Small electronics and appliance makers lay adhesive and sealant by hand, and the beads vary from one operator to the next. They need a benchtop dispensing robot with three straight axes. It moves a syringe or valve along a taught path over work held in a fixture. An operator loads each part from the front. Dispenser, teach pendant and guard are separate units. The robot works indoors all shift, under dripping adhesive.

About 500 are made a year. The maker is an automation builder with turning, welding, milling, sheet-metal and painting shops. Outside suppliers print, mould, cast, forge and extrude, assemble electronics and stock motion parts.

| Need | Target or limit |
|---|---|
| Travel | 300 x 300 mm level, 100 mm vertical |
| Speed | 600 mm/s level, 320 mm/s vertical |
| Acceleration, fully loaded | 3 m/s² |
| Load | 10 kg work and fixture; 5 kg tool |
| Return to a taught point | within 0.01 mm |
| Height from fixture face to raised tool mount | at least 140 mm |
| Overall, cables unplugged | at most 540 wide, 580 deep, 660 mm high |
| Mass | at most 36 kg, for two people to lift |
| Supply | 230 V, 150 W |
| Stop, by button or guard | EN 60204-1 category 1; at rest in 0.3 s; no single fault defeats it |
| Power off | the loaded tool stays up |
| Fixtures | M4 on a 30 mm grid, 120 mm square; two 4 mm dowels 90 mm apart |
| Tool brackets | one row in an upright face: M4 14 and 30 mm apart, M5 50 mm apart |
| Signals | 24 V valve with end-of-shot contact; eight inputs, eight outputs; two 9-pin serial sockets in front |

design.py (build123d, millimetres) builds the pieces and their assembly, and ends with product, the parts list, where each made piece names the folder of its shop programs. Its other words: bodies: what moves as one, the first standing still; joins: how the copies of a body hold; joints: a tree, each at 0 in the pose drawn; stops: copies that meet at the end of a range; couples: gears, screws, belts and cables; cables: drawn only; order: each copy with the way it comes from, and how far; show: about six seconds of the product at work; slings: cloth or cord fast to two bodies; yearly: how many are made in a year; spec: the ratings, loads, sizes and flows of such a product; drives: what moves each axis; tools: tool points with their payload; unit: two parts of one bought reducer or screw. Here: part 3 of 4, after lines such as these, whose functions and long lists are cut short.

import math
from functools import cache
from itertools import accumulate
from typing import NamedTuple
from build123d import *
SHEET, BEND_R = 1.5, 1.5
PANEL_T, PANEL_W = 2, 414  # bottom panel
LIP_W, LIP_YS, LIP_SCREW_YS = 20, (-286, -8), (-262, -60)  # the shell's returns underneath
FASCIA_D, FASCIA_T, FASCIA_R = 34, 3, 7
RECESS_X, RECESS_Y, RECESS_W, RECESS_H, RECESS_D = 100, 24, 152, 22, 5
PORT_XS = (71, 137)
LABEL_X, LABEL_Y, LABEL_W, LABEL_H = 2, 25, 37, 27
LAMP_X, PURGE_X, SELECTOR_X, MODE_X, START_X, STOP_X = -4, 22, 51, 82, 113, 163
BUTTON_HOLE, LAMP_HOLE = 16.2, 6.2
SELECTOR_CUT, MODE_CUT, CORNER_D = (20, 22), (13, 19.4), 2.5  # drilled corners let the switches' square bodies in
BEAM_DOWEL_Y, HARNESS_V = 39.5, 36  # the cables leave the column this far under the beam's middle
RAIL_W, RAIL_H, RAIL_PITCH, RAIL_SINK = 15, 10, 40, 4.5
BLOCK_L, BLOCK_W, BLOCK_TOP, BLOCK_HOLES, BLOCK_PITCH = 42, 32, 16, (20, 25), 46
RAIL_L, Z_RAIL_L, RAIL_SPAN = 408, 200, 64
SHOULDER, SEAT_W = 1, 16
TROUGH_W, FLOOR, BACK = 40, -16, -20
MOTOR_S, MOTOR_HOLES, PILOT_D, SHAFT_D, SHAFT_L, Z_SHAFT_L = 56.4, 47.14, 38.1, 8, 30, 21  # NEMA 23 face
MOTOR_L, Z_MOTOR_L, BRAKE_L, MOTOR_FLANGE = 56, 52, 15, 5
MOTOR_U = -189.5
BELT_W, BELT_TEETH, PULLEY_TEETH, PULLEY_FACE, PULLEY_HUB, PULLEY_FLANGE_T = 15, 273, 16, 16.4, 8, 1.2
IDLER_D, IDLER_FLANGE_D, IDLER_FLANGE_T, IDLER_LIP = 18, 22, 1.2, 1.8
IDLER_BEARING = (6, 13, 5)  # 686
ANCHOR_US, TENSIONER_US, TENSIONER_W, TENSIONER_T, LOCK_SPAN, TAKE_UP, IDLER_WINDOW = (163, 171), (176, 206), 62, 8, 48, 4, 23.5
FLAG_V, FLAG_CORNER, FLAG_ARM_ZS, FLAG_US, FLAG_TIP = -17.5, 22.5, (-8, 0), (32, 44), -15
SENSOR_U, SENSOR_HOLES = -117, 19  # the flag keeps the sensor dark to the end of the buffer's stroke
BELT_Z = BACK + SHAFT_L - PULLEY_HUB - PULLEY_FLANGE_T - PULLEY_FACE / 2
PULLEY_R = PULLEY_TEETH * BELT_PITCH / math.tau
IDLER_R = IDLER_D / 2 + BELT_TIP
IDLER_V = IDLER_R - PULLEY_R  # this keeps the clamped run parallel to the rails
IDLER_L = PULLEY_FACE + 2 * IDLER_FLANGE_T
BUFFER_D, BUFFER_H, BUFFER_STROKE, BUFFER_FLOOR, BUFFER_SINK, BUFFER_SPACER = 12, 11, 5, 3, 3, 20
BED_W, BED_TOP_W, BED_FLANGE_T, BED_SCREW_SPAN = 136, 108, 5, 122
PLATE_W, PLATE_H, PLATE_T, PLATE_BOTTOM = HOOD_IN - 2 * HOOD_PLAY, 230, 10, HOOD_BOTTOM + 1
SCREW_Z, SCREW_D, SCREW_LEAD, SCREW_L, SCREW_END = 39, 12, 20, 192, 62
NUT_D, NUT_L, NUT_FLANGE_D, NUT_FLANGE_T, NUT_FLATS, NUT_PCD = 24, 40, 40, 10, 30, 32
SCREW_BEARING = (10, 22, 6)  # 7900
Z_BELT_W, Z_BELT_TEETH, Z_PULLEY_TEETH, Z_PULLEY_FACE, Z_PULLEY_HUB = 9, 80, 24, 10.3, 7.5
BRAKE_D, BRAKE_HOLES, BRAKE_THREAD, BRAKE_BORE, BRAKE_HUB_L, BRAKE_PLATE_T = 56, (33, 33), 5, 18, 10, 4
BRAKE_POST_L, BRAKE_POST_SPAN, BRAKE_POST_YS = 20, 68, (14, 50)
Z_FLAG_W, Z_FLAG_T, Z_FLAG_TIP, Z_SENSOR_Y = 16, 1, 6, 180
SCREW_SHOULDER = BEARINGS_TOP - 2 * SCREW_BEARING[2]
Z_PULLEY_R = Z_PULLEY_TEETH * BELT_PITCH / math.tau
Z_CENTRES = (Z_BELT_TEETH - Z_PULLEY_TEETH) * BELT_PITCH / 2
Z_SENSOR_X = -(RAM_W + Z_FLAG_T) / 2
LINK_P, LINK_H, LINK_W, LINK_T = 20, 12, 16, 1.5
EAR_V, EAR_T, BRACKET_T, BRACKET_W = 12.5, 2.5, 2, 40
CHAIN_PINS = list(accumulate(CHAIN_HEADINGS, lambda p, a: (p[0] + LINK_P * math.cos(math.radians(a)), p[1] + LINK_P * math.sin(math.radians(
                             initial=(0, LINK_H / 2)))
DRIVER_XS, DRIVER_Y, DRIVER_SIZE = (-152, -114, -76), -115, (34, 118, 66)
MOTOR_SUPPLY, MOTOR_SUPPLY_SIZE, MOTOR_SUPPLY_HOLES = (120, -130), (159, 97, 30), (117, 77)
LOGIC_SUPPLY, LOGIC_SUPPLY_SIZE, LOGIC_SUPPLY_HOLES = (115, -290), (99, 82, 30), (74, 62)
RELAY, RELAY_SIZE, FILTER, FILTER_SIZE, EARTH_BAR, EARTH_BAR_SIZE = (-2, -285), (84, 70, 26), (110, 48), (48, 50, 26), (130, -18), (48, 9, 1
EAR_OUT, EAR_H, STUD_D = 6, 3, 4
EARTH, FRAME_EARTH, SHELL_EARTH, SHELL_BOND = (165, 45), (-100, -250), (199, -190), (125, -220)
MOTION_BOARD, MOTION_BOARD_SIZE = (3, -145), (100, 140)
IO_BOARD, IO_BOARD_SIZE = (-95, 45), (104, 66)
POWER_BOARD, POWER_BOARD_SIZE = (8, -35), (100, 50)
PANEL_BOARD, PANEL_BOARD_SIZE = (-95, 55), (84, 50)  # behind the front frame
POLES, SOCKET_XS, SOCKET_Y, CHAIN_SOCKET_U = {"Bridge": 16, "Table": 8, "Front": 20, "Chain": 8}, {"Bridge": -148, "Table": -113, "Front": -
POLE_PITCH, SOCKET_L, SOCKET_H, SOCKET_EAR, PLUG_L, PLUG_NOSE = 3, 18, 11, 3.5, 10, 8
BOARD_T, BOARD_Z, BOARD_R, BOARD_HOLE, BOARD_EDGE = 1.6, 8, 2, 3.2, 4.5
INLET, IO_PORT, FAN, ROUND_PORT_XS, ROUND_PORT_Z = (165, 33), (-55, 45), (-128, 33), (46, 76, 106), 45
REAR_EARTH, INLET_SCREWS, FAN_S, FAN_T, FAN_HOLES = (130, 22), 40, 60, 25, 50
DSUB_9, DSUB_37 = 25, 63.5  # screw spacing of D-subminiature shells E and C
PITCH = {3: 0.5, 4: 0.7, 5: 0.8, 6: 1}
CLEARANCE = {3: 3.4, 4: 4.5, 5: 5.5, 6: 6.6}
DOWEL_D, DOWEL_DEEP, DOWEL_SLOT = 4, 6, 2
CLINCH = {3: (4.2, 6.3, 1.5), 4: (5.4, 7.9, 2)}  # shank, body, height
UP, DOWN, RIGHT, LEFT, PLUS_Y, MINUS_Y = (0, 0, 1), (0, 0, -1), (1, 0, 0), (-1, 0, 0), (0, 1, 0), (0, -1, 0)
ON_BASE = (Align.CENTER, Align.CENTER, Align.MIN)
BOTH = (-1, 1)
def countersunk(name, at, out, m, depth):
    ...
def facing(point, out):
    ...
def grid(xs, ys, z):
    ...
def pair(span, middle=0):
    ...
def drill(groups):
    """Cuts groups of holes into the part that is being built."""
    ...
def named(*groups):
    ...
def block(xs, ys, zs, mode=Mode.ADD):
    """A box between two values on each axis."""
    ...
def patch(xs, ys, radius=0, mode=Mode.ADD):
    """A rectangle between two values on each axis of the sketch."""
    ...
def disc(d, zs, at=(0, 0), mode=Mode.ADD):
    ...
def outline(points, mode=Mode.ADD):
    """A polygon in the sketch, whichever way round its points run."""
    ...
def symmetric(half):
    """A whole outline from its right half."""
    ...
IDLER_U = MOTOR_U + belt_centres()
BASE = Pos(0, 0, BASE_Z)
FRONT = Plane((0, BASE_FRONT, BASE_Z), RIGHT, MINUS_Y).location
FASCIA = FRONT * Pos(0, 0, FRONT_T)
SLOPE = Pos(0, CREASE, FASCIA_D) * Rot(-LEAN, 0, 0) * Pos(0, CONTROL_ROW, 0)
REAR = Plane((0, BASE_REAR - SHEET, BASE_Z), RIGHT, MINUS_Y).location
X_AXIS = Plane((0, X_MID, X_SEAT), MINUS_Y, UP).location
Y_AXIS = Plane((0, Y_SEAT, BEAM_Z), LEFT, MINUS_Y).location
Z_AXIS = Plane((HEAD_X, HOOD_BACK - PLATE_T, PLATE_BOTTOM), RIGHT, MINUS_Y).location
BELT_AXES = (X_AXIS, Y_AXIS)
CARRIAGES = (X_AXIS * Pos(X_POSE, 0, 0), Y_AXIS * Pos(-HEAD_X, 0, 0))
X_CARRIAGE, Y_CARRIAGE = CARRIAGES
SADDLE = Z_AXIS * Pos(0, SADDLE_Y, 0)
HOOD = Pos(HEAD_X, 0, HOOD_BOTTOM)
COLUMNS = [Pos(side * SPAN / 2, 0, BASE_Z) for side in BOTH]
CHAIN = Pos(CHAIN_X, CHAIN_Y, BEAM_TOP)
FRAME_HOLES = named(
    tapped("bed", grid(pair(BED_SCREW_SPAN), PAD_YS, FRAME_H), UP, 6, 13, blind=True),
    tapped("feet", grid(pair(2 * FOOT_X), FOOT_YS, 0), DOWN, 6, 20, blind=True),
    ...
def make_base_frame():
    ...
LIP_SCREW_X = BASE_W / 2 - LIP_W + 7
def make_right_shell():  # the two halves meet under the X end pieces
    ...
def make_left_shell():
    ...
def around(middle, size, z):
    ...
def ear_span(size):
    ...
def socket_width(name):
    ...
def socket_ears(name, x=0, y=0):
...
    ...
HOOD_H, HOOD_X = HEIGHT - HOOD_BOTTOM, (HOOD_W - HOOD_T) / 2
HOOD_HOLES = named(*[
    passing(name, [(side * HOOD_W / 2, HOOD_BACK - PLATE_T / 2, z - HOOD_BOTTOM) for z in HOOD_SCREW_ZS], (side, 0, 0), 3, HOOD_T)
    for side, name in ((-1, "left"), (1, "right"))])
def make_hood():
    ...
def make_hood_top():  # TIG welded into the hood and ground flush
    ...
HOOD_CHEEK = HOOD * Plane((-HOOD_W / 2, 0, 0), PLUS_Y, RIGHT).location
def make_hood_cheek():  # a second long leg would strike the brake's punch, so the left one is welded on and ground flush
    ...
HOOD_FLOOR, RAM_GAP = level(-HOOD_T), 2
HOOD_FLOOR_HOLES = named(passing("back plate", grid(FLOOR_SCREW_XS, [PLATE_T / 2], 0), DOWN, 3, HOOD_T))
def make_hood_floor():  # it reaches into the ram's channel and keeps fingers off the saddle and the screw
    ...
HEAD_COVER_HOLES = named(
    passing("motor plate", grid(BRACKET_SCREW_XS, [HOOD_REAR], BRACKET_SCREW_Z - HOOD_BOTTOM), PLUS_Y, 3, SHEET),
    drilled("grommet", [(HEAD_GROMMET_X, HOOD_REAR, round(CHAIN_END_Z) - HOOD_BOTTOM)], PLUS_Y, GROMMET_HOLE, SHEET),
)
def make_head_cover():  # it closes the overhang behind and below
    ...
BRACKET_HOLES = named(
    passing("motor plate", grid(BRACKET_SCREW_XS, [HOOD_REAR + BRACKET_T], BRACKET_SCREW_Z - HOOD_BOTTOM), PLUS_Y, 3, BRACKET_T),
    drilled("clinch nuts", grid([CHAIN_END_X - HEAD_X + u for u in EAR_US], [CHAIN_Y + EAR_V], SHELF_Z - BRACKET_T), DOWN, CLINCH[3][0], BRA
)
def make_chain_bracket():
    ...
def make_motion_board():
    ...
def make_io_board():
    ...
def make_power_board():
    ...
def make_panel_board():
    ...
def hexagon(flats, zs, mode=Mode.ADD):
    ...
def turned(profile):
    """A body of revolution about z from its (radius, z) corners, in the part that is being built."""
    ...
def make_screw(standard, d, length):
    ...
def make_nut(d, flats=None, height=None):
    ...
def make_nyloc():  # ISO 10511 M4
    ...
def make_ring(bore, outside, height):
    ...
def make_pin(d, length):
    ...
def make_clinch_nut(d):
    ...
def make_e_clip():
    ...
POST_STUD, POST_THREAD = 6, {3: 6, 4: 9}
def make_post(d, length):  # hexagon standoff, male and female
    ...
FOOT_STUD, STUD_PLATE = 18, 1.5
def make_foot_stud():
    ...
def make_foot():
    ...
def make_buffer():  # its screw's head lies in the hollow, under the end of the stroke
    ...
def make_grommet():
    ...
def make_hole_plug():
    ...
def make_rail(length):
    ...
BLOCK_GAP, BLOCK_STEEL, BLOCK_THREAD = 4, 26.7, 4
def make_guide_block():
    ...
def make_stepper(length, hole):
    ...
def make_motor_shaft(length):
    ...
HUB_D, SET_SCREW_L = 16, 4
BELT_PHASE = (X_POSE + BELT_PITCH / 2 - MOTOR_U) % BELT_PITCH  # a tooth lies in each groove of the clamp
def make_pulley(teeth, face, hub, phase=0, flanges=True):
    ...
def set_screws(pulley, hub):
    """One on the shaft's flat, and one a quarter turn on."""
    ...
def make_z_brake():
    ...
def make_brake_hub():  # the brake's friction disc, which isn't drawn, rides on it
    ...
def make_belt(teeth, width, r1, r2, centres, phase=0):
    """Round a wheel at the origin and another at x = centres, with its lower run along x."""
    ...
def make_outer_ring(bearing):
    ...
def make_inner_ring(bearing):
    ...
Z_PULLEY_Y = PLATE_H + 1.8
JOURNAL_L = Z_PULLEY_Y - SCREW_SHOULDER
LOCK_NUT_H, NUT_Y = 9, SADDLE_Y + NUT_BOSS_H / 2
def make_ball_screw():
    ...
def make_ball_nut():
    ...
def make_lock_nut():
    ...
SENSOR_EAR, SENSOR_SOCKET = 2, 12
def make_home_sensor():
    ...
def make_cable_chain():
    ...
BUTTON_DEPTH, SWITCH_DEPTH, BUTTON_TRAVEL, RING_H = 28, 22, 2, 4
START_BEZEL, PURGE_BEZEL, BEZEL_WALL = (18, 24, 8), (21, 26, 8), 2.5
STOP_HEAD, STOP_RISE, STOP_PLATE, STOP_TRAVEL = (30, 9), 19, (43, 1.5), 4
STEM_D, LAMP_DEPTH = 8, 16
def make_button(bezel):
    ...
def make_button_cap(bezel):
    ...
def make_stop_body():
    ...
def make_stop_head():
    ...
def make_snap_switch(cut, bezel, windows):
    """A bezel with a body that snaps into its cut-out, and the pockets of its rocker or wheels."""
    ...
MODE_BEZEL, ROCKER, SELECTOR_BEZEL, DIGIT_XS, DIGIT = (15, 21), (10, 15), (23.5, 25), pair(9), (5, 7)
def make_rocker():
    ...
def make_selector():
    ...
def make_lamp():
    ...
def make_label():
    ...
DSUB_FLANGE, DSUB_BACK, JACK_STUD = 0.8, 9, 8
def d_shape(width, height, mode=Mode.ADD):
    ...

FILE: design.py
def make_dsub(screws, pins):  # D-subminiature socket, IEC 60807-3
    with BuildPart() as socket:
        with BuildSketch():
            RectangleRounded(screws + 5.8, 12.5, 1)
            with GridLocations(screws, 0, 2, 1):
                Circle(1.55, mode=Mode.SUBTRACT)
        extrude(amount=DSUB_FLANGE)
        with BuildSketch():
            d_shape(screws - 5.9, 10.6)
        extrude(amount=-DSUB_BACK)
        with BuildSketch(Plane.XY.offset(DSUB_FLANGE)):
            d_shape(screws - 7.6, 7.9)
            with Locations(*[((k - (pins - 1) / 2) * 2.77 / 2, 1.42 * (-1) ** k) for k in range(pins)]):
                Circle(0.6, mode=Mode.SUBTRACT)
        extrude(amount=6)
    return socket.part


def make_jack_post():
    with BuildPart() as post:
        hexagon(4.75, (0, 5.5))
        disc(3, (-JACK_STUD, 0))
        disc(2.8, (1.5, 5.5), mode=Mode.SUBTRACT)
    return post.part


ROUND_FRONT, ROUND_BACK, PLUG_SLEEVE, PLUG_RING = 11.5, 12, 12.9, (3.5, 14)


def contacts(count):
    """Six at most stand on the circle of a GX16 connector, and a seventh in its middle."""
    return [*PolarLocations(3.8, min(count, 6)), *[Location()] * (count > 6)]


def make_round_socket(pins):  # GX16
    with BuildPart() as socket:
        turned([(0, -ROUND_BACK), (6, -ROUND_BACK), (6, -7.5), (8, -7.5), (8, -2.5), (9.5, -2.5), (9.5, 0), (8, 0), (8, ROUND_FRONT), (6.6, ROUND_FRONT),
                (6.6, 1), (0, 1)])
        with Locations(*contacts(pins)):
            Cylinder(0.5, ROUND_FRONT - 2, align=ON_BASE)
    return socket.part


def make_shorting_plug():  # it closes the stop circuit while no guard is plugged in
    with BuildPart() as plug:
        disc(PLUG_SLEEVE, (0, 18))
        disc(15.6, (ROUND_FRONT - 1, ROUND_FRONT + 0.5))
        with Locations(*contacts(7)):
            Cylinder(0.5, ROUND_FRONT - 2, align=ON_BASE, mode=Mode.SUBTRACT)
    return plug.part


def make_plug_ring():
    with BuildPart() as ring:
        add(make_ring(PLUG_SLEEVE + 0.3, 19, PLUG_RING[1]))
        disc(16, (0, ROUND_FRONT + 0.5), mode=Mode.SUBTRACT)
        disc(19, (0, PLUG_RING[0]), mode=Mode.SUBTRACT)
    return ring.part


INLET_FLANGE, INLET_DEEP, INLET_TABS = 3, 30, [(7, -15), (-7, -15), (0, -9)]


def make_inlet():  # IEC 60320 C14 with fuse drawer and switch
    with BuildPart() as inlet:
        with BuildSketch():
            RectangleRounded(31, 51.5, 2)
            SlotOverall(50, 10)
        extrude(amount=INLET_FLANGE)
        with BuildSketch():
            RectangleRounded(27.1, 47.1, 2)
        extrude(amount=6 - INLET_DEEP)
        with BuildSketch(Plane.XY.offset(INLET_FLANGE)):
            outline(symmetric([(12, -21.5), (12, -10.5), (7, -5.5)]))
        extrude(amount=-17, mode=Mode.SUBTRACT)
        for x, y in INLET_TABS:
            block(pair(2, x), pair(4, y), (-INLET_DEEP, 0))
        block(pair(22), pair(7, 0.5), (0, INLET_FLANGE + 0.5))
        block(pair(20), pair(13, 15), (0, INLET_FLANGE + 3))
        drill(named(countersunk("screws", grid(pair(INLET_SCREWS), [0], INLET_FLANGE), UP, 3, INLET_FLANGE)))
    return inlet.part


# Bought parts: on the bottom and rear panels

def make_fan():
    with BuildPart() as fan:
        with BuildSketch():
            RectangleRounded(FAN_S, FAN_S, 4)
            Circle(FAN_S / 2 - 1.5, mode=Mode.SUBTRACT)
            with GridLocations(FAN_HOLES, FAN_HOLES, 2, 2):
                Circle(CLEARANCE[4] / 2, mode=Mode.SUBTRACT)
        extrude(amount=FAN_T)
        disc(26, (1, FAN_T - 1))
        for turn in (0, 90):
            with Locations((0, 0, 2)):
                Box(FAN_S - 1, 3, 2, rotation=(0, 0, turn))
        with Locations((0, 0, FAN_T / 2 + 1)), PolarLocations(19.5, 7):
            Box(16, 1, 20, rotation=(40, 0, 0))
    return fan.part


TERMINAL_PITCH, TERMINAL_Z, STRIP_H, SUPPLY_THREAD = 9.5, 18, 10, 2


def make_terminal_strip(size):  # L, N, earth, minus and plus, between barriers
    end = size[0] / 2
    with BuildPart() as terminals:
        block((end - 14, end), pair(5 * TERMINAL_PITCH + 1.2), (TERMINAL_Z - STRIP_H, TERMINAL_Z + 6))
        for k in range(-2, 3):
            block((end - 12, end), pair(TERMINAL_PITCH - 1.2, k * TERMINAL_PITCH), (TERMINAL_Z, TERMINAL_Z + 6), Mode.SUBTRACT)
    return terminals.part


def make_supply(size, holes):
    length, w, h = size
    with BuildPart() as supply:
        block(pair(length), pair(w), (0, h))
        block((length / 2 - 17, length / 2), pair(w - 3), (TERMINAL_Z - STRIP_H, h), Mode.SUBTRACT)
        with Locations((-8.5, 0, h)), GridLocations(7, 0, int(length / 10), 1):
            Box(3, w - 20, 2, mode=Mode.SUBTRACT)
        with Locations(*around((0, 0), holes, 0)):
            Cylinder(1.5, SUPPLY_THREAD + 1, align=ON_BASE, mode=Mode.SUBTRACT)
    return supply.part


DRIVER_PLUG_H, POWER_PLUG, SIGNAL_PLUG = 10, (5, 45), (-45, -15)
BAR_TERMINALS, BAR_PITCH = 6, 8


def unit_ears(size, width):
    with BuildSketch() as plan:
        RectangleRounded(ear_span(size) + 9, width, 2)
        with GridLocations(ear_span(size), 0, 2, 1):
            Circle(CLEARANCE[4] / 2, mode=Mode.SUBTRACT)
    extrude(plan.sketch, amount=EAR_H)


def make_unit(size):
    with BuildPart() as unit:
        unit_ears(size, 16)
        with BuildSketch():
            RectangleRounded(*size[:2], 3)
        extrude(amount=size[2] - 4)
        for y in pair(size[1] - 14):  # terminal rows
            block(pair(size[0] - 8), pair(8, y), (0, size[2]))
    return unit.part


def make_earth_bar():  # each conductor has a bore and a screw of its own
    length, w, h = EARTH_BAR_SIZE
    with BuildPart() as bar:
        unit_ears(EARTH_BAR_SIZE, w)
        block(pair(length), pair(w), (0, h))
        with GridLocations(BAR_PITCH, 0, BAR_TERMINALS, 1):
            Cylinder(3, h + 3, align=ON_BASE)
        with Locations((0, 0, h / 2)), GridLocations(BAR_PITCH, 0, BAR_TERMINALS, 1):
            Cylinder(2, w, rotation=(90, 0, 0), mode=Mode.SUBTRACT)
    return bar.part


BARB, BARB_YS, LATCH_W = 0.7, (3, 6), 5


def plug_nose(name, play, mode):
    """The shrouded contacts of a harness plug, with a key off their middle."""
    w, h = socket_width(name) - 2 + 2 * play, SOCKET_H - 4 + 2 * play
    block(pair(w), (0, PLUG_NOSE + play), pair(h, SOCKET_H / 2), mode)
    block(pair(2 + 2 * play, POLE_PITCH), (0, PLUG_NOSE + play), (1 - play, SOCKET_H / 2), mode)


def make_harness_socket(name):
    w = socket_width(name)
    with BuildPart() as socket:
        with BuildSketch():
            patch(pair(w + 4 * SOCKET_EAR), pair(2 * SOCKET_EAR, SOCKET_L / 2), 1.5)
            with Locations(*socket_ears(name)):
                Circle(BOARD_HOLE / 2, mode=Mode.SUBTRACT)
        extrude(amount=BOARD_T)
        block(pair(w), (0, SOCKET_L), (0, SOCKET_H))
        with BuildSketch(Plane.YZ):
            outline([(BARB_YS[0], SOCKET_H), (BARB_YS[1], SOCKET_H), (BARB_YS[1], SOCKET_H + BARB)])
        extrude(amount=LATCH_W / 2, both=True)
        plug_nose(name, 0.1, Mode.SUBTRACT)
    return socket.part


def make_harness_plug(name):
    arm, hook = SOCKET_H + BARB + 0.1, BARB_YS[1] + 0.1
    with BuildPart() as housing:
        block(pair(socket_width(name)), (-PLUG_L, 0), (0, SOCKET_H))
        plug_nose(name, 0, Mode.ADD)
        with BuildSketch(Plane.YZ):  # the latch
            outline([(-PLUG_L, SOCKET_H), (2 - PLUG_L, SOCKET_H), (2 - PLUG_L, arm), (hook, arm), (hook, SOCKET_H + 0.1), (hook + 1, SOCKET_H + 0.1),
                     (hook + 3, arm + 1), (-PLUG_L, arm + 1)])
        extrude(amount=LATCH_W / 2, both=True)
    return housing.part


def make_driver():
    w, length, h = DRIVER_SIZE
    with BuildPart() as driver:
        with BuildSketch():
            Rectangle(w, length)
            with GridLocations(0, length, 1, 2):
                SlotCenterToCenter(length - DRIVER_HOLES, CLEARANCE[4], rotation=90, mode=Mode.SUBTRACT)
        extrude(amount=EAR_H)
        block(pair(w), pair(length - 20), (0, h))
        for z in range(8, h - 4, 7):  # heat sink
            block((-w / 2, 9 - w / 2), pair(length), (z, z + 5), Mode.SUBTRACT)
        for ys in (POWER_PLUG, SIGNAL_PLUG):
            block(pair(10), ys, (h, h + DRIVER_PLUG_H))
    return driver.part


LUG_T, LUG_L, LOCK_WASHER_T = 0.8, 14, 0.5


def make_earth_lug():
    with BuildPart() as lug:
        disc(8, (0, LUG_T))
        block(pair(4), (0, LUG_L), (0, LUG_T))
        block(pair(4), (LUG_L - 7, LUG_L), (0, 4))
        disc(4.3, (0, LUG_T), mode=Mode.SUBTRACT)
    return lug.part


# Where the copies stand

def seats(holes, *places):
    return [seat for place in places for seat in holes.seats(place)]


def spots(points, out, *places):
    return [place * facing(point, out) for place in places for point in points]


def on_floor(point, z=0):
    return BASE * Pos(*point, z)


def on_rear(point, z=-SHEET):
    """A place on the rear panel with z pointing out of the base."""
    return REAR * Pos(*point, z) * Rot(0, 180, 0)


def control(x, z=0):
    return FASCIA * SLOPE * Pos(x, 0, z)


MOTORS = [axis * Pos(MOTOR_U, 0, BACK) * Rot(0, 0, turn) for axis, turn in zip(BELT_AXES, (90, 180))]
PULLEYS = [motor * Pos(0, 0, SHAFT_L) * Rot(180, 0, 0) for motor in MOTORS]  # the hub is set flush with the shaft's end
Z_PULLEYS = [Z_MOTOR * Pos(0, 0, Z_PULLEY_Y - PLATE_H), on_screw(Z_PULLEY_Y)]
Z_BELT = Z_PULLEYS[1] * Pos(0, 0, Z_PULLEY_HUB + PULLEY_FLANGE_T + Z_PULLEY_FACE / 2) * Rot(0, 0, 90)
IDLERS = [axis * Pos(IDLER_U, IDLER_V, IDLER_BOTTOM) for axis in BELT_AXES]
SPACER_L = IDLER_L - IDLER_LIP - 2 * IDLER_BEARING[2]
Z_RAIL = Z_AXIS * Pos(0, Z_RAIL_L / 2, -SHOULDER) * Rot(0, 0, 90)

Z_SENSOR = Z_AXIS * Pos(Z_SENSOR_X, Z_SENSOR_Y, 0) * Rot(0, 0, 90)
BALL_NUT = on_screw(NUT_Y)
FRONT_PORTS = [FASCIA * Pos(x, RECESS_Y, FASCIA_D - RECESS_D) for x in PORT_XS]
LABEL = FASCIA * Pos(LABEL_X, LABEL_Y, FASCIA_D)
MOTOR_SUPPLY_PLACE, LOGIC_SUPPLY_PLACE = on_floor(MOTOR_SUPPLY) * Rot(0, 0, 90), on_floor(LOGIC_SUPPLY) * Rot(0, 0, 180)
PANEL = FRONT * Pos(*PANEL_BOARD, -BOARD_Z) * Rot(0, 180, 0)
SOCKETS = {name: on_floor((x, SOCKET_Y), BOARD_Z) for name, x in SOCKET_XS.items()}
SOCKETS["Chain"] = Y_AXIS * Plane((CHAIN_SOCKET_U, HARNESS_V, BACK), PLUS_Y, DOWN).location
FRONT_BUFFER, REAR_SPACER = seats(END_HOLES["buffer"], *ENDS)
CHAIN_EARS = [(x + u, EAR_V, z - LINK_H / 2 + EAR_T) for x, z in (CHAIN_PINS[0], CHAIN_PINS[-1]) for u in EAR_US]
BUFFERS = [FRONT_BUFFER, *seats(COVER_BLOCK_HOLES["buffer"], *COVER_BLOCKS), *seats(SUPPORT_HOLES["buffer"], SUPPORT),
           *seats(Z_STOP_HOLES["buffer"], *Z_STOP_PLACES), REAR_SPACER * Pos(0, 0, BUFFER_SPACER)]
EARTH_STUDS = [on_floor(EARTH) * Rot(0, 0, 180), REAR * Pos(*REAR_EARTH, 0), *[on_floor((side * SHELL_EARTH[0], SHELL_EARTH[1]), SHEET) for side in BOTH]]
FRAME_EARTHS = [on_floor(point[:2], point[2]) * Rot(0, 180, 0) * Rot(0, 0, turn) for point, turn in zip(FRAME_HOLES["earth"].at, (90, -90, 90))]
EARTHS = [*EARTH_STUDS, *FRAME_EARTHS]
GUARD_PORT, DISPENSER_PORT, REMOTE_PORT = [on_rear((x, ROUND_PORT_Z), 0) for x in ROUND_PORT_XS]
FEET = seats(FRAME_HOLES["feet"], BASE)
IDLER_BEARINGS = [idler * Pos(0, 0, z) for idler in IDLERS for z in (IDLER_LIP, IDLER_L - IDLER_BEARING[2])]
SCREW_BEARINGS = [on_screw(SCREW_SHOULDER + k * SCREW_BEARING[2]) for k in range(2)]


def column_seats(holes):
    return [seat for side, place in zip(BOTH, COLUMNS) for seat in column_holes(side)[holes].seats(place)]


def sunk(places, depth):
    return [place * Pos(0, 0, -depth) for place in places]


SCREWS = {  # name: standard, thread, length, places. Those that X and Y share have X's places first.
    "Rail screw": ("ISO4762", 3, 12, spots(grid(RAIL_US, pair(RAIL_SPAN), RAIL_H - RAIL_SINK), UP, *BELT_AXES)),
    "Block screw": ("ISO4762", 3, 8, seats(CARRIAGE_HOLES["guide blocks"], *CARRIAGES)),
    "Motor screw": ("ISO4762", 4, 12, sunk(seats(AXIS_HOLES["motor"], *BELT_AXES), -MOTOR_FLANGE)),
    "Set screw": ("ISO4026", 3, SET_SCREW_L, [place for pulley in PULLEYS for place in set_screws(pulley, PULLEY_HUB)]),
    "Sensor screw": ("ISO7380", 3, 6, sunk(seats(AXIS_HOLES["sensor"], *BELT_AXES), -SENSOR_EAR)),
    "Anchor screw": ("ISO4762", 4, 16, seats(ANCHOR_HOLES["axis"], *BELT_AXES)),
    "Lock screw": ("ISO4762", 4, 16, spots(grid([LOCK_U], LOCK_VS, TENSIONER_BACK), DOWN, *BELT_AXES)),
    "Tension screw": ("ISO4762", 4, JACK_L, spots([(TENSIONER_US[0] - JACK_L, IDLER_V, TENSION_Z)], LEFT, *BELT_AXES)),
    "Clamp screw": ("ISO4762", 4, 16, seats(CARRIAGE_HOLES["belt clamp"], *CARRIAGES)),
    "Clamp plate screw": ("ISO7380", 3, 8, seats(CLAMP_PLATE_HOLES["clamp"], *CARRIAGES)),
    "Buffer screw": ("ISO7380", 3, 10, sunk(BUFFERS[:-1], -BUFFER_FLOOR)),
    "Spacer screw": ("ISO7380", 3, 10 + BUFFER_SPACER, sunk(BUFFERS[-1:], -BUFFER_FLOOR)),
    "Bed screw": ("ISO4762", 6, 16, seats(BED_HOLES["frame"], X_AXIS)),
    "End piece screw": ("ISO4762", 4, 30, seats(END_HOLES["bed"], *ENDS)),
    "X cover screw": ("ISO10642", 3, 8, seats(X_COVER_HOLES["end pieces"], X_COVER)),
    "Table screw": ("ISO4762", 5, 16, seats(TABLE_HOLES["carriage"], TABLE)),
    "Column screw": ("ISO4762", 6, 20, column_seats("frame")),
    "Beam screw": ("ISO4762", 5, 20, column_seats("beam")),
    "Column cap screw": ("ISO10642", 3, 10, seats(CAP_HOLES["column"], *CAPS)),
    "Cover block screw": ("ISO4762", 4, 25, seats(COVER_BLOCK_HOLES["beam"], *COVER_BLOCKS)),
    "Y cover screw": ("ISO7380", 3, 8, seats(Y_COVER_HOLES["cover blocks"], Y_COVER)),
    "Tray screw": ("ISO7380", 4, 8, seats(TRAY_HOLES["posts"], TRAY)),
    "Chain screw": ("ISO7380", 3, 6, spots(CHAIN_EARS, UP, CHAIN)),
    "Head screw": ("ISO4762", 4, 16, seats(BACK_PLATE_HOLES["carriage"], Z_AXIS)),
    "Z rail screw": ("ISO4762", 3, 12, spots(grid(rail_holes(Z_RAIL_L), [0], RAIL_H - RAIL_SINK), UP, Z_RAIL)),
    "Z block screw": ("ISO4762", 3, 8, seats(SADDLE_HOLES["guide blocks"], SADDLE)),
    "Z sensor screw": ("ISO7380", 3, 6, sunk(seats(BACK_PLATE_HOLES["sensor"], Z_AXIS), -SENSOR_EAR)),
    "Z flag screw": ("ISO7380", 3, 6, seats(Z_FLAG_HOLES["saddle"], Z_FLAG)),
    "Z stop screw": ("ISO4762", 4, 35, seats(Z_STOP_HOLES["back plate"], *Z_STOP_PLACES)),
    "Support screw": ("ISO4762", 5, 16, seats(BACK_PLATE_HOLES["screw support"], Z_AXIS)),
    "Bearing cap screw": ("ISO4762", 3, 10, seats(BEARING_CAP_HOLES["support"], BEARING_CAP)),
    "Ball nut screw": ("ISO4762", 4, 20, sunk(seats(SADDLE_HOLES["ball nut"], SADDLE), -NUT_FLANGE_T)),
    "Z set screw": ("ISO4026", 3, SET_SCREW_L, [place for pulley in Z_PULLEYS for place in set_screws(pulley, Z_PULLEY_HUB)]),
    "Z motor screw": ("ISO4762", 4, 12, spots(Z_MOTOR_SCREWS, UP, MOTOR_PLATE)),
    "Motor plate screw": ("ISO4762", 4, 16, seats(MOTOR_PLATE_HOLES["back plate"], MOTOR_PLATE)),
    "Brake set screw": ("ISO4026", 3, SET_SCREW_L, set_screws(Z_BRAKE, BRAKE_HUB_L)),
    "Brake screw": ("ISO7380", 3, 8, seats(BRAKE_PLATE_HOLES["brake"], BRAKE_PLATE)),
    "Brake plate screw": ("ISO7380", 4, 10, seats(BRAKE_PLATE_HOLES["posts"], BRAKE_PLATE)),
    "Ram screw": ("ISO4762", 4, 35, seats(RAM_HOLES["saddle"], RAM)),
    "Tool plate screw": ("ISO4762", 5, 16, seats(TOOL_HOLES["ram"], TOOL)),
    "Bracket screw": ("ISO7380", 3, 10, seats(BRACKET_HOLES["motor plate"], HOOD)),
    "Hood screw": ("ISO7380", 3, 6, [seat for holes in HOOD_HOLES.values() for seat in holes.seats(HOOD)]),
    "Hood floor screw": ("ISO7380", 3, 6, seats(HOOD_FLOOR_HOLES["back plate"], HOOD_FLOOR)),
    "Front frame screw": ("ISO4762", 5, 16, seats(FRONT_HOLES["frame"], FRONT)),
    "Fascia screw": ("TAPPING", 3.9, 16, seats(FRONT_HOLES["fascia"], FRONT)),
    "Rear panel screw": ("ISO7380", 4, 8, seats(REAR_HOLES["frame"], REAR)),
    "Fan screw": ("ISO7380", 4, 35, seats(REAR_HOLES["fan"], REAR)),
    "Inlet screw": ("ISO10642", 3, 10, sunk(seats(REAR_HOLES["inlet"], REAR), -INLET_FLANGE)),
    "Bottom panel screw": ("ISO7380", 4, 8, seats(BOTTOM_HOLES["frame"], BASE)),
    "Rear lip screw": ("ISO7380", 4, 8, seats(BOTTOM_HOLES["rear panel"], BASE)),
    "Hatch screw": ("ISO7380", 4, 8, seats(HATCH_HOLES["bottom panel"], HATCH)),
    "Supply screw": ("ISO7380", 3, 4, seats(BOTTOM_HOLES["supplies"], BASE)),
    "Earth screw": ("ISO4762", 4, 6, sunk(FRAME_EARTHS, -LUG_T - LOCK_WASHER_T)),
    "Board screw": ("ISO7380", 3, 6, sunk(seats(BOTTOM_HOLES["standoffs"], BASE), -BOARD_Z - BOARD_T)),
    "Panel board screw": ("ISO7380", 3, 6, sunk(seats(FRONT_HOLES["panel board"], FRONT), -BOARD_Z - BOARD_T)),
    "Chain socket screw": ("ISO7380", 3, 6, sunk(seats(BEAM_HOLES["chain socket"], Y_AXIS), -BOARD_T)),
}
PLACES = {name: screw[-1] for name, screw in SCREWS.items()} | {
    "Column cap": CAPS,
    "X end piece": ENDS,
    "Cover block": COVER_BLOCKS,
    "Z stop": Z_STOP_PLACES,
    "Rail": [axis * Pos(0, v, 0) for axis in BELT_AXES for v in pair(RAIL_SPAN)],
    "Guide block": [carriage * Pos(p) for carriage in CARRIAGES for p in around((0, 0), (BLOCK_PITCH, RAIL_SPAN), 0)],
    "Z guide block": [SADDLE * Pos(0, y, -SHOULDER) * Rot(0, 0, 90) for y in pair(BLOCK_PITCH)],
    "Motor": MOTORS,
    "Motor shaft": MOTORS,
    "Pulley": PULLEYS,
    "Belt": [axis * Pos(MOTOR_U, 0, BELT_Z) for axis in BELT_AXES],
    "Belt clamp": CARRIAGES,
    "Clamp plate": CARRIAGES,
    "Tensioner": BELT_AXES,
    "Tension anchor": BELT_AXES,
    "Idler": IDLERS,
    "Idler shaft": [axis * Pos(IDLER_U, IDLER_V, SHAFT_BOTTOM) for axis in BELT_AXES],
    "Idler bearing inner ring": IDLER_BEARINGS,
    "Idler bearing outer ring": IDLER_BEARINGS,
    "Idler spacer": [idler * Pos(0, 0, IDLER_LIP + IDLER_BEARING[2]) for idler in IDLERS],
    "Idler clip": [idler * Pos(0, 0, IDLER_L) for idler in IDLERS],
    "Screw bearing inner ring": SCREW_BEARINGS,
    "Screw bearing outer ring": SCREW_BEARINGS,
    "Home sensor": [*[axis * Pos(SENSOR_U, FLAG_V, BACK - SENSOR_EAR) for axis in BELT_AXES], Z_SENSOR],
    "Buffer": BUFFERS,
    "Foot": FEET,
    "Foot stud": FEET,
    "Hole plug": column_seats("plugs"),
    "Tray post": seats(BEAM_HOLES["tray posts"], Y_AXIS),
    "Brake post": seats(MOTOR_PLATE_HOLES["brake posts"], MOTOR_PLATE),
    "Table dowel": sunk(seats(X_CARRIAGE_HOLES["dowels"], X_CARRIAGE), DOWEL_DEEP),
    "Head dowel": sunk(seats(Y_CARRIAGE_HOLES["dowels"], Y_CARRIAGE), DOWEL_DEEP),
    "Tool dowel": sunk(seats(RAM_HOLES["dowels"], RAM), DOWEL_DEEP),
    "Ram dowel": sunk(seats(SADDLE_HOLES["dowels"], SADDLE), DOWEL_DEEP),
    "Bed dowel": sunk(seats(BED_HOLES["dowels"], X_AXIS), BED_FLANGE_T),
    "Column dowel": sunk([*seats(FRAME_HOLES["left dowels"], BASE), *seats(FRAME_HOLES["right dowels"], BASE)], DOWEL_DEEP),
    "Beam dowel": sunk([*seats(BEAM_HOLES["left dowels"], Y_AXIS), *seats(BEAM_HOLES["right dowels"], Y_AXIS)], DOWEL_DEEP),
    "Board post": seats(FRONT_HOLES["panel board"], FRONT),
    "Shell clinch nut": spots(grid(pair(2 * LIP_SCREW_X), LIP_SCREW_YS, SHEET), UP, BASE),
    "Hatch clinch nut": seats(BOTTOM_HOLES["clinch nuts"], BASE),
    "Rear clinch nut": seats(REAR_HOLES["clinch nuts"], REAR),
    "Tray clinch nut": seats(TRAY_HOLES["clinch nuts"], TRAY),
    "Bracket clinch nut": seats(BRACKET_HOLES["clinch nuts"], HOOD),
    "Grommet": [*seats(TRAY_HOLES["grommet"], TRAY), *seats(HEAD_COVER_HOLES["grommet"], HOOD)],
    "Unit stud": sunk(seats(BOTTOM_HOLES["unit studs"], BASE), PANEL_T),
    "Unit nut": sunk(seats(BOTTOM_HOLES["unit studs"], BASE), -EAR_H),
    "Standoff": sunk(seats(BOTTOM_HOLES["standoffs"], BASE), PANEL_T),
    "Earth stud": [place * Pos(0, 0, -gauge) for place, gauge in zip(EARTH_STUDS, (PANEL_T, SHEET, SHEET, SHEET))],
    "Earth lug": EARTHS,
    "Earth lock washer": sunk(EARTHS, -LUG_T),
    "Earth nut": sunk(EARTH_STUDS, -LUG_T - LOCK_WASHER_T),
    "Driver": [on_floor((x, DRIVER_Y)) for x in DRIVER_XS],
    "Fan nut": spots(around(FAN, (FAN_HOLES, FAN_HOLES), FAN_T), UP, REAR),
    "Inlet nut": spots(grid(pair(INLET_SCREWS, INLET[0]), [INLET[1]], 0), UP, REAR),
    "Round socket nut": [on_rear((x, ROUND_PORT_Z)) for x in ROUND_PORT_XS],
    "Serial socket": FRONT_PORTS,
    "Jack post": [port * Pos(x, 0, DSUB_FLANGE) for port, screws in zip([*FRONT_PORTS, on_rear(IO_PORT)], (DSUB_9, DSUB_9, DSUB_37)) for x in pair(screws)],
    "Jack post nut": [port * Pos(x, 0, -wall) * Rot(180, 0, 90)
                      for port, screws, wall in zip([*FRONT_PORTS, on_rear(IO_PORT)], (DSUB_9, DSUB_9, DSUB_37), (FASCIA_T, FASCIA_T, SHEET))
                      for x in pair(screws)],
    "Button nut": [control(x, -FASCIA_T) * Rot(180, 0, 0) for x in (PURGE_X, START_X, STOP_X)],
}


def placed(name, piece):
    return [place * piece for place in PLACES[name]]


def screws(name):
    return placed(name, make_screw(*SCREWS[name][:3]))


if __name__ == "__main__":
    assembly = Compound(children=[
        BASE * make_base_frame(),  # Base frame-1
        BASE * make_left_shell(),  # Left shell-1
        BASE * make_right_shell(),  # Right shell-1
        BASE * make_bottom_panel(),  # Bottom panel-1
        HATCH * make_hatch(),  # Hatch-1
        REAR * make_rear_panel(),  # Rear panel-1
        FRONT * make_front_frame(),  # Front frame-1
        FASCIA * make_fascia(),  # Fascia-1
        X_AXIS * make_x_bed(),  # X bed-1
        X_CARRIAGE * make_x_carriage(),  # X carriage-1
        TABLE * make_table(),  # Table-1
        X_COVER * make_x_cover(),  # X cover-1
        COLUMNS[0] * make_left_column(),  # Left column-1
        COLUMNS[1] * make_right_column(),  # Right column-1
        Y_AXIS * make_beam(),  # Beam-1
        Y_COVER * make_y_cover(),  # Y cover-1
        Y_CARRIAGE * make_y_carriage(),  # Y carriage-1
        TRAY * make_chain_tray(),  # Chain tray-1
        Z_AXIS * make_back_plate(),  # Back plate-1
        SADDLE * make_saddle(),  # Saddle-1
        Z_FLAG * make_z_flag(),  # Z flag-1
        RAM * make_ram(),  # Ram-1
        TOOL * make_tool_plate(),  # Tool plate-1
        SUPPORT * make_screw_support(),  # Screw support-1
        BEARING_CAP * make_bearing_cap(),  # Bearing cap-1
        MOTOR_PLATE * make_motor_plate(),  # Motor plate-1
        BRAKE_PLATE * make_brake_plate(),  # Brake plate-1
        HOOD * make_hood(),  # Hood-1
        HOOD * Pos(0, 0, HOOD_H) * make_hood_top(),  # Hood top-1
        HOOD_CHEEK * make_hood_cheek(),  # Hood cheek-1
        HOOD_FLOOR * make_hood_floor(),  # Hood floor-1
        HOOD * make_head_cover(),  # Head cover-1
        HOOD * make_chain_bracket(),  # Chain bracket-1
        on_floor(MOTION_BOARD, BOARD_Z) * make_motion_board(),  # Motion board-1
        on_floor(IO_BOARD, BOARD_Z) * make_io_board(),  # IO board-1
        on_floor(POWER_BOARD, BOARD_Z) * make_power_board(),  # Power board-1
        PANEL * make_panel_board(),  # Panel board-1
        *placed("Column cap", make_column_cap()),  # Column cap
        *placed("X end piece", make_x_end_piece()),  # X end piece
        *placed("Cover block", make_cover_block()),  # Cover block
        *placed("Z stop", make_z_stop()),  # Z stop
        *placed("Belt clamp", make_belt_clamp()),  # Belt clamp
        *placed("Clamp plate", make_clamp_plate()),  # Clamp plate
        *placed("Tensioner", make_tensioner()),  # Tensioner
        *placed("Tension anchor", make_tension_anchor()),  # Tension anchor
        *placed("Idler", make_idler()),  # Idler
        *placed("Idler shaft", make_idler_shaft()),  # Idler shaft
        *placed("Rail", make_rail(RAIL_L)),  # Rail
        *placed("Guide block", make_guide_block()),  # Guide block
        *placed("Motor", make_stepper(MOTOR_L, 5.1)),  # Motor
        *placed("Motor shaft", make_motor_shaft(SHAFT_L)),  # Motor shaft
        *placed("Pulley", make_pulley(PULLEY_TEETH, PULLEY_FACE, PULLEY_HUB, -BELT_PHASE)),  # Pulley
        *placed("Belt", make_belt(BELT_TEETH, BELT_W, PULLEY_R, IDLER_R, IDLER_U - MOTOR_U, BELT_PHASE)),  # Belt
        *placed("Idler bearing inner ring", make_inner_ring(IDLER_BEARING)),  # Idler bearing inner ring
        *placed("Idler bearing outer ring", make_outer_ring(IDLER_BEARING)),  # Idler bearing outer ring
        *placed("Idler spacer", make_ring(IDLER_BEARING[0] + 0.1, SHAFT_SEAT, SPACER_L)),  # Idler spacer
        *placed("Idler clip", make_e_clip()),  # Idler clip
        *placed("Z guide block", make_guide_block()),  # Z guide block
        Z_PULLEYS[0] * make_pulley(Z_PULLEY_TEETH, Z_PULLEY_FACE, Z_PULLEY_HUB),  # Z pulley-1
        Z_PULLEYS[1] * make_pulley(Z_PULLEY_TEETH, Z_PULLEY_FACE, Z_PULLEY_HUB, flanges=False),  # Z screw pulley-1
        *placed("Screw bearing inner ring", make_inner_ring(SCREW_BEARING)),  # Screw bearing inner ring
        *placed("Screw bearing outer ring", make_outer_ring(SCREW_BEARING)),  # Screw bearing outer ring
        Z_RAIL * make_rail(Z_RAIL_L),  # Z rail-1
        Z_MOTOR * make_stepper(Z_MOTOR_L, 4),  # Z motor-1
        Z_BRAKE * make_z_brake(),  # Z brake-1
        Z_BRAKE * make_brake_hub(),  # Brake hub-1
        Z_MOTOR * make_motor_shaft(Z_SHAFT_L),  # Z motor shaft-1
        Z_BELT * make_belt(Z_BELT_TEETH, Z_BELT_W, Z_PULLEY_R, Z_PULLEY_R, Z_CENTRES),  # Z belt-1
        on_screw(SCREW_SHOULDER) * make_ball_screw(),  # Ball screw-1
        BALL_NUT * make_ball_nut(),  # Ball nut-1
        BEARING_CAP * make_lock_nut(),  # Lock nut-1
        REAR_SPACER * make_ring(3.2, BUFFER_D, BUFFER_SPACER),  # Buffer spacer-1
        CHAIN * make_cable_chain(),  # Cable chain-1
        control(LAMP_X) * make_lamp(),  # Power lamp-1
        control(LAMP_X, -FASCIA_T) * Rot(180, 0, 0) * make_nut(6, 8, 2),  # Power lamp nut-1
        control(PURGE_X) * make_button(PURGE_BEZEL),  # Purge button-1
        control(PURGE_X) * make_button_cap(PURGE_BEZEL),  # Purge button cap-1

        control(SELECTOR_X) * make_selector(),  # Program selector-1
        control(MODE_X) * make_snap_switch(MODE_CUT, MODE_BEZEL, [(0, ROCKER)]),  # Mode switch-1
        control(MODE_X) * make_rocker(),  # Mode switch rocker-1
        control(START_X) * make_button(START_BEZEL),  # Start button-1
        control(START_X) * make_button_cap(START_BEZEL),  # Start button cap-1
        control(STOP_X) * make_stop_body(),  # Emergency stop-1
        control(STOP_X) * make_stop_head(),  # Emergency stop head-1
        control(STOP_X) * make_ring(BUTTON_HOLE, *STOP_PLATE),  # Stop collar-1
        LABEL * make_label(),  # Warning label-1
        on_rear(IO_PORT) * make_dsub(DSUB_37, 37),  # IO socket-1
        GUARD_PORT * make_round_socket(7),  # Guard socket-1
        DISPENSER_PORT * make_round_socket(3),  # Dispenser socket-1
        REMOTE_PORT * make_round_socket(4),  # Remote socket-1
        GUARD_PORT * Pos(0, 0, 1) * make_shorting_plug(),  # Shorting plug-1
        GUARD_PORT * Pos(0, 0, 1) * make_plug_ring(),  # Shorting plug ring-1
        on_rear(INLET) * make_inlet(),  # Mains inlet-1
        REAR * Pos(*FAN, 0) * make_fan(),  # Fan-1
        MOTOR_SUPPLY_PLACE * make_supply(MOTOR_SUPPLY_SIZE, MOTOR_SUPPLY_HOLES),  # Motor supply-1
        LOGIC_SUPPLY_PLACE * make_supply(LOGIC_SUPPLY_SIZE, LOGIC_SUPPLY_HOLES),  # Control supply-1
        on_floor(RELAY) * make_unit(RELAY_SIZE),  # Stop relay-1
        on_floor(FILTER) * make_unit(FILTER_SIZE),  # Mains filter-1
        on_floor(EARTH_BAR) * make_earth_bar(),  # Earth bar-1
        SOCKETS["Bridge"] * make_harness_socket("Bridge"),  # Bridge socket-1
        SOCKETS["Bridge"] * make_harness_plug("Bridge"),  # Bridge plug-1
        SOCKETS["Table"] * make_harness_socket("Table"),  # Table socket-1
        SOCKETS["Table"] * make_harness_plug("Table"),  # Table plug-1
        SOCKETS["Front"] * make_harness_socket("Front"),  # Front socket-1
        SOCKETS["Front"] * make_harness_plug("Front"),  # Front plug-1
        SOCKETS["Chain"] * make_harness_socket("Chain"),  # Chain socket-1
        SOCKETS["Chain"] * make_harness_plug("Chain"),  # Chain plug-1
        MOTOR_SUPPLY_PLACE * make_terminal_strip(MOTOR_SUPPLY_SIZE),  # Motor supply terminals-1
        LOGIC_SUPPLY_PLACE * make_terminal_strip(LOGIC_SUPPLY_SIZE),  # Control supply terminals-1
        *placed("Driver", make_driver()),  # Driver
        *placed("Earth stud", make_pin(STUD_D, 12)),  # Earth stud
        *placed("Unit stud", make_pin(STUD_D, 12)),  # Unit stud
        *placed("Unit nut", make_nyloc()),  # Unit nut
        *placed("Grommet", make_grommet()),  # Grommet
        *placed("Earth lug", make_earth_lug()),  # Earth lug
        *placed("Earth lock washer", make_ring(4.3, 8, LOCK_WASHER_T)),  # Earth lock washer
        *placed("Earth nut", make_nut(4)),  # Earth nut
        *placed("Home sensor", make_home_sensor()),  # Home sensor
        *placed("Serial socket", make_dsub(DSUB_9, 9)),  # Serial socket
        *placed("Round socket nut", make_nut(16, 18, 2)),  # Round socket nut
        *placed("Button nut", make_ring(16, 20, RING_H)),  # Button nut
        *placed("Jack post", make_jack_post()),  # Jack post
        *placed("Jack post nut", make_nut(3)),  # Jack post nut
        *placed("Buffer", make_buffer()),  # Buffer
        *placed("Foot", make_foot()),  # Foot
        *placed("Foot stud", make_foot_stud()),  # Foot stud
        *placed("Hole plug", make_hole_plug()),  # Hole plug
        *placed("Tray post", make_post(4, TRAY_POST_L)),  # Tray post
        *placed("Brake post", make_post(4, BRAKE_POST_L)),  # Brake post
        *placed("Board post", make_post(3, BOARD_Z)),  # Board post
        *placed("Table dowel", make_pin(DOWEL_D, 12)),  # Table dowel
        *placed("Head dowel", make_pin(DOWEL_D, 10)),  # Head dowel
        *placed("Tool dowel", make_pin(DOWEL_D, 12)),  # Tool dowel
        *placed("Ram dowel", make_pin(DOWEL_D, 10)),  # Ram dowel
        *placed("Bed dowel", make_pin(DOWEL_D, 10)),  # Bed dowel
        *placed("Column dowel", make_pin(DOWEL_D, 10)),  # Column dowel
        *placed("Beam dowel", make_pin(DOWEL_D, 10)),  # Beam dowel
        *placed("Fan nut", make_nyloc()),  # Fan nut
        *placed("Inlet nut", make_nut(3)),  # Inlet nut
        *placed("Shell clinch nut", make_clinch_nut(4)),  # Shell clinch nut
        *placed("Hatch clinch nut", make_clinch_nut(4)),  # Hatch clinch nut
        *placed("Rear clinch nut", make_clinch_nut(4)),  # Rear clinch nut
        *placed("Tray clinch nut", make_clinch_nut(3)),  # Tray clinch nut
        *placed("Bracket clinch nut", make_clinch_nut(3)),  # Bracket clinch nut
        *placed("Standoff", make_ring(3, CLINCH[3][0], BOARD_Z + PANEL_T)),  # Standoff
        *screws("Rail screw"),  # Rail screw
        *screws("Block screw"),  # Block screw
        *screws("Motor screw"),  # Motor screw
        *screws("Set screw"),  # Set screw
        *screws("Sensor screw"),  # Sensor screw
        *screws("Anchor screw"),  # Anchor screw
        *screws("Lock screw"),  # Lock screw
        *screws("Tension screw"),  # Tension screw
        *screws("Clamp screw"),  # Clamp screw
        *screws("Clamp plate screw"),  # Clamp plate screw
        *screws("Buffer screw"),  # Buffer screw
        *screws("Spacer screw"),  # Spacer screw
        *screws("Bed screw"),  # Bed screw
        *screws("End piece screw"),  # End piece screw
        *screws("X cover screw"),  # X cover screw
        *screws("Table screw"),  # Table screw
        *screws("Column screw"),  # Column screw
        *screws("Beam screw"),  # Beam screw
        *screws("Column cap screw"),  # Column cap screw
        *screws("Cover block screw"),  # Cover block screw
        *screws("Y cover screw"),  # Y cover screw
        *screws("Tray screw"),  # Tray screw
        *screws("Chain screw"),  # Chain screw
        *screws("Head screw"),  # Head screw
        *screws("Z rail screw"),  # Z rail screw
        *screws("Z block screw"),  # Z block screw
        *screws("Z sensor screw"),  # Z sensor screw
        *screws("Z flag screw"),  # Z flag screw
        *screws("Z stop screw"),  # Z stop screw
        *screws("Support screw"),  # Support screw
        *screws("Bearing cap screw"),  # Bearing cap screw
        *screws("Ball nut screw"),  # Ball nut screw
        *screws("Z set screw"),  # Z set screw
        *screws("Z motor screw"),  # Z motor screw
        *screws("Motor plate screw"),  # Motor plate screw
        *screws("Brake set screw"),  # Brake set screw
        *screws("Brake screw"),  # Brake screw
        *screws("Brake plate screw"),  # Brake plate screw
        *screws("Ram screw"),  # Ram screw
        *screws("Tool plate screw"),  # Tool plate screw
        *screws("Bracket screw"),  # Bracket screw
        *screws("Hood screw"),  # Hood screw
        *screws("Hood floor screw"),  # Hood floor screw
        *screws("Front frame screw"),  # Front frame screw
        *screws("Fascia screw"),  # Fascia screw
        *screws("Rear panel screw"),  # Rear panel screw
        *screws("Fan screw"),  # Fan screw
        *screws("Inlet screw"),  # Inlet screw
        *screws("Bottom panel screw"),  # Bottom panel screw
        *screws("Rear lip screw"),  # Rear lip screw
        *screws("Hatch screw"),  # Hatch screw
        *screws("Supply screw"),  # Supply screw
        *screws("Earth screw"),  # Earth screw
        *screws("Board screw"),  # Board screw
        *screws("Panel board screw"),  # Panel board screw
        *screws("Chain socket screw"),  # Chain socket screw
    ])


# The product

def copies(*names):
    return [f"{name}-{n + 1}" for name in names for n in range(len(PLACES.get(name, [name])))]


def share(k, *names, of=2):
    """The k-th of equal shares of each piece's copies: 0 is the X axis and 1 the Y axis."""
    return [copy for name in names for copy in copies(name)[k * len(PLACES[name]) // of:(k + 1) * len(PLACES[name]) // of]]


def numbers(vector):
    return [round(c, 3) + 0 for c in Vector(vector)]


def at(place, *point):
    return numbers((place * Pos(*point)).position)


def way(place, *direction):
    return numbers(Vector(at(place, *direction)) - place.position)


def made(name, material, finish):
    return {name: {"folder": name.lower().replace(" ", "_"), "material": material, "finish": finish}}


def bought(name, what, material=None, finish=None, grams=None, **more):
    given = {"material": material, "finish": finish, "grams": grams}
    return {name: {"bought": what, **{key: value for key, value in given.items() if value}, **more}}


def thread(male, d, start, end, pitch=None):
    """Along z between two heights, or between two points."""
    start, end = [(0, 0, p) if isinstance(p, (int, float)) else p for p in (start, end)]
    return {"male": male, "d": d, "pitch": pitch or PITCH[d], "from": list(start), "to": list(end)}


def bottom_threads(holes, z, depth, d=3):
    return [thread(False, d, (x, y, z), (x, y, z + depth)) for x, y, _ in around((0, 0), holes, 0)]


def hub_threads(hub):
    return [thread(False, 3, (x * SHAFT_D / 2, y * SHAFT_D / 2, hub / 2), (x * HUB_D / 2, y * HUB_D / 2, hub / 2)) for x, y in ((1, 0), (0, 1))]


def post_threads(d, length):
    return [thread(True, d, 0, -POST_STUD), thread(False, d, length, length - POST_THREAD[d])]


PLATE, PROFILE, SHEET_ALU, SHEET_STEEL = "aluminium 6061-T6", "aluminium 6063-T6", "aluminium 5052-H32", "steel DC01"
WHITE, ANODISED, ZINC, BLACK = "white paint", "aluminium", "zinc steel", "black plastic"
GUIDE, Z_GUIDE = [f"profile rail and carriage miniature 15, standard, {length} long, 4.61 kN" for length in (RAIL_L, Z_RAIL_L)]
STEPPER = "three-phase stepper motor NEMA 23, 56 x 56, D shaft 8 x 30, 1.0 N m, 3.5 A, keyed socket"
Z_STEPPER = "three-phase stepper motor NEMA 23, 56 x 52, flange tapped M4, D shaft 8, 0.9 N m, 3.5 A, keyed socket"
POWER_OFF_BRAKE = "power-off brake 0.6 N m, 24 V 4 W, 56 x 15, with hub for an 8 mm shaft, keyed socket"
BALL_SCREW = "ball screw and nut 12 x 20, thread 192 long, ends machined"
ANGULAR_BEARING = "angular contact ball bearing 7900, 10 x 22 x 6, one of a matched pair"
STOP_BUTTON = "low-profile emergency stop switch, 16 mm barrel, 30 mm mushroom, latching, 2 NC, 3 A"
START_BUTTON, PURGE_BUTTON = [f"lit push button 16 mm, rectangular, momentary, {kind}, 24 V" for kind in ("2 NO, green", "1 NO, amber")]
MODE_SWITCH, POWER_LAMP = "rectangular rocker switch 21 x 15, 1-pole, 6 A, snap-in to 3 mm", "panel indicator lamp 6 mm, LED, 24 V DC"
SHORTING_PLUG = "shorting plug for GX16 panel socket, 7 contacts, with screwed ring"
FOOT = "rubber foot with stud 25 x 20, M6 x 18, 27 kg"
SUPPLY_48, SUPPLY_24 = "switching power supply 48 V 150 W, 3.3 A, enclosed", "switching power supply 24 V 50 W, 2.2 A, enclosed"
BARREL_THREAD = [thread(True, 16, -0.5, -14, 1)]
BLOCK_THREADS = bottom_threads(BLOCK_HOLES, BLOCK_TOP, -BLOCK_THREAD)

PIECES = {
    **made("Base frame", "aluminium A356", "grey aluminium"),
    **made("Left shell", SHEET_STEEL, WHITE),
    **made("Right shell", SHEET_STEEL, WHITE),
    **made("Bottom panel", "galvanised steel DX51D", ZINC),
    **made("Hatch", "galvanised steel DX51D", ZINC),
    **made("Rear panel", SHEET_STEEL, WHITE),
    **made("Front frame", SHEET_ALU, WHITE),
    **made("Fascia", "ABS V0", "white plastic"),
    **{name: piece for profile in ("X bed", "X carriage", "X cover", "Left column", "Right column", "Beam")
       for name, piece in made(profile, PROFILE, ANODISED).items()},
    **made("Ram", PROFILE, "black aluminium"),
    **{name: piece for part in ("Table", "X end piece", "Cover block", "Back plate", "Saddle", "Screw support", "Z stop", "Motor plate", "Tool plate",
                                "Brake plate", "Belt clamp", "Tensioner", "Tension anchor", "Idler")
       for name, piece in made(part, PLATE, ANODISED).items()},
    **made("Y carriage", PLATE, "black aluminium"),
    **{name: piece for part in ("Column cap", "Y cover", "Chain tray") for name, piece in made(part, SHEET_ALU, ANODISED).items()},
    **{name: piece for part in ("Hood", "Hood top", "Hood cheek", "Hood floor", "Head cover") for name, piece in made(part, SHEET_STEEL, WHITE).items()},
    **{name: piece for part in ("Clamp plate", "Z flag", "Bearing cap", "Chain bracket") for name, piece in made(part, SHEET_STEEL, ZINC).items()},
    **made("Idler shaft", "free-cutting steel 11SMnPb30", "blackened steel"),
    **{name: piece for part in ("Motion board", "IO board", "Power board", "Panel board") for name, piece in made(part, "FR4", "green plastic").items()},
    **bought("Rail", GUIDE, "bearing steel", "ground steel", 432),
    **bought("Guide block", GUIDE, "bearing steel", "ground steel", 59, threads=BLOCK_THREADS),
    **bought("Z rail", Z_GUIDE, "bearing steel", "ground steel", 212),
    **bought("Z guide block", Z_GUIDE, "bearing steel", "ground steel", 59, threads=BLOCK_THREADS),
    **bought("Motor", STEPPER, "steel", "black paint", 690),
    **bought("Motor shaft", STEPPER, "steel", "bright steel", 16),
    **bought("Z motor", Z_STEPPER, "steel", "black paint", 650, threads=bottom_threads((MOTOR_HOLES, MOTOR_HOLES), 0, -MOTOR_FLANGE, 4)),
    **bought("Z motor shaft", Z_STEPPER, "steel", "bright steel", 12),
    **bought("Z brake", POWER_OFF_BRAKE, "steel", "black paint", 170, threads=bottom_threads(BRAKE_HOLES, 0, BRAKE_THREAD)),
    **bought("Brake hub", POWER_OFF_BRAKE, "steel", "bright steel", 11, threads=hub_threads(BRAKE_HUB_L)),
    **bought("Brake post", "male-female hexagon standoff M4 x 20 + 6, 7 across flats", "steel", ZINC, threads=post_threads(4, BRAKE_POST_L)),
    **bought("Pulley", "timing pulley HTD 3M, 16 teeth, 15 mm belt, bore 8", "aluminium 6061", "aluminium", 9, threads=hub_threads(PULLEY_HUB)),
    **bought("Z pulley", "timing pulley HTD 3M, 24 teeth, 9 mm belt, bore 8", "aluminium 6061", "aluminium", 14, threads=hub_threads(Z_PULLEY_HUB)),
    **bought("Z screw pulley", "timing pulley HTD 3M without flanges, 24 teeth, 9 mm belt, bore 8", "aluminium 6061", "aluminium", 13, threads=hub_threads(Z_PULLEY_HUB)),
    # The X and Y belts are cut lengths whose ends meet in the clamp; they are drawn endless
    **bought("Belt", f"timing belt HTD 3M, 15 wide, cut to {BELT_TEETH} teeth", "rubber", "black rubber", 28, flexible=True),
    **bought("Z belt", "timing belt HTD 3M, 9 wide, endless, 240 long, 80 teeth", "rubber", "black rubber", 5, flexible=True),
    **bought("Idler bearing inner ring", "BEARING 686"),
    **bought("Idler bearing outer ring", "BEARING 686"),
    **bought("Idler spacer", "spacer sleeve 6.1 x 8 x 7, steel", "steel", ZINC),
    **bought("Idler clip", "DIN6799 4"),
    **bought("Screw bearing inner ring", ANGULAR_BEARING, "bearing steel", "bright steel", 3),
    **bought("Screw bearing outer ring", ANGULAR_BEARING, "bearing steel", "bright steel", 7),
    **bought("Ball screw", BALL_SCREW, "bearing steel", "bright steel", 193,
             threads=[thread(True, SCREW_D, 0, -SCREW_L, SCREW_LEAD), thread(True, 10, JOURNAL_L, 2 * SCREW_BEARING[2] - 1, 1)]),
    **bought("Ball nut", BALL_SCREW, "bearing steel", "grey steel", 137, threads=[thread(False, SCREW_D, NUT_FLANGE_T, NUT_FLANGE_T - NUT_L, SCREW_LEAD)]),
    **bought("Lock nut", "self-locking bearing nut M10x1 with collar", "steel", "blackened steel", 6, threads=[thread(False, 10, 0, LOCK_NUT_H, 1)]),
    **bought("Home sensor", "slotted optical sensor, 5 mm slot, NPN, 5 V 15 mA, keyed socket", "PBT", BLACK, 2),
    **bought("Buffer", f"elastomer profile damper {BUFFER_D} x {BUFFER_H}, stroke {BUFFER_STROKE}, 2 J (3 J in an emergency), for an M3 screw", "TPE", BLACK, 1),
    **bought("Foot", FOOT, "rubber", "black rubber"),
    **bought("Foot stud", FOOT, ZINC, ZINC, threads=[thread(True, 6, 0, -FOOT_STUD)]),
    **bought("Buffer spacer", "spacer sleeve 3.2 x 12 x 20, aluminium", "aluminium 6061", ANODISED),
    **bought("Tray post", "male-female hexagon standoff M4 x 60 + 6, 7 across flats", "steel", ZINC, threads=post_threads(4, TRAY_POST_L)),
    **bought("Board post", "male-female hexagon standoff M3 x 8 + 6, 5.5 across flats", "steel", ZINC, threads=post_threads(3, BOARD_Z)),
    **bought("Hole plug", "hole plug 11 mm, flat head 13, panel 4", "pa66", BLACK),
    **bought("Cable chain", "cable chain 16 x 12, pitch 20, 26 links, end links with strain-relief combs", "pa66", BLACK, 55, flexible=True),
    **bought("Power lamp", POWER_LAMP, "pc", BLACK, threads=[thread(True, 6, 0, 2 - LAMP_DEPTH, 0.5)]),
    **bought("Power lamp nut", POWER_LAMP, "brass", "nickel", threads=[thread(False, 6, 0, 2, 0.5)]),
    **bought("Purge button", PURGE_BUTTON, "pa66", BLACK, threads=BARREL_THREAD),
    **bought("Purge button cap", PURGE_BUTTON, "pc", "#7a3f1e plastic"),
    **bought("Start button", START_BUTTON, "pa66", BLACK, threads=BARREL_THREAD),
    **bought("Start button cap", START_BUTTON, "pc", "#4fc040 plastic"),
    # The selector's keys and wheels, the rocker and the fan's rotor move as sold; they are drawn fixed
    **bought("Program selector", "push-wheel code switch, two digits, BCD, snap-in", "pa66", BLACK),
    **bought("Mode switch", MODE_SWITCH, "pa66", BLACK),
    **bought("Mode switch rocker", MODE_SWITCH, "pc", "#4a1410 plastic"),
    **bought("Emergency stop", STOP_BUTTON, "pa6", BLACK, threads=BARREL_THREAD),
    **bought("Emergency stop head", STOP_BUTTON, "pa6", "#701018 plastic"),
    **bought("Stop collar", "legend plate 43 for 16 mm emergency stop button", "pa6", "#e0b020 plastic"),
    **bought("Button nut", "fixing ring M16x1 for panel switch", "pa6", "grey plastic", threads=[thread(False, 16, 0, RING_H, 1)]),
    **bought("Warning label", "self-adhesive warning label 37 x 27", "PVC", "#d8d020 plastic"),
    **bought("Serial socket", "D-subminiature socket DE-9, solder cups", "PBT", "dark grey plastic", 5),
    **bought("IO socket", "D-subminiature socket DC-37, for ribbon cable", "PBT", "dark grey plastic", 16),
    **bought("Jack post", "D-subminiature jack post, 4-40 inside, stud M3 x 8", "brass", "nickel", threads=[thread(True, 3, 0, -JACK_STUD)]),
    **{name: piece for port, pins in (("Guard", 7), ("Dispenser", 3), ("Remote", 4)) for name, piece in bought(
        f"{port} socket", f"GX aviation connector, 16 mm panel socket, {pins} pins, 125 V, 5 A", "zinc alloy", "nickel", 12,
        threads=[thread(True, 16, 0, ROUND_FRONT, 1)]).items()},
    **bought("Round socket nut", "panel nut M16x1, 18 across flats, 2 high", "brass", "nickel", threads=[thread(False, 16, 0, 2, 1)]),
    **bought("Shorting plug", SHORTING_PLUG, "zinc alloy", "nickel", 9),
    **bought("Shorting plug ring", SHORTING_PLUG, "zinc alloy", "nickel", 6, threads=[thread(False, 16, PLUG_RING[0], ROUND_FRONT + 0.5, 1)]),
    **bought("Grommet", "rubber grommet for a 20 mm hole, 20 x 15, 1.5 mm panel", "rubber", "black rubber", 1.9, flexible=True),
    **bought("Mains inlet", "mains inlet module C14 with two-pole switch and fuse T3.15A in the live core, 250 V", "pa6", BLACK, 28),
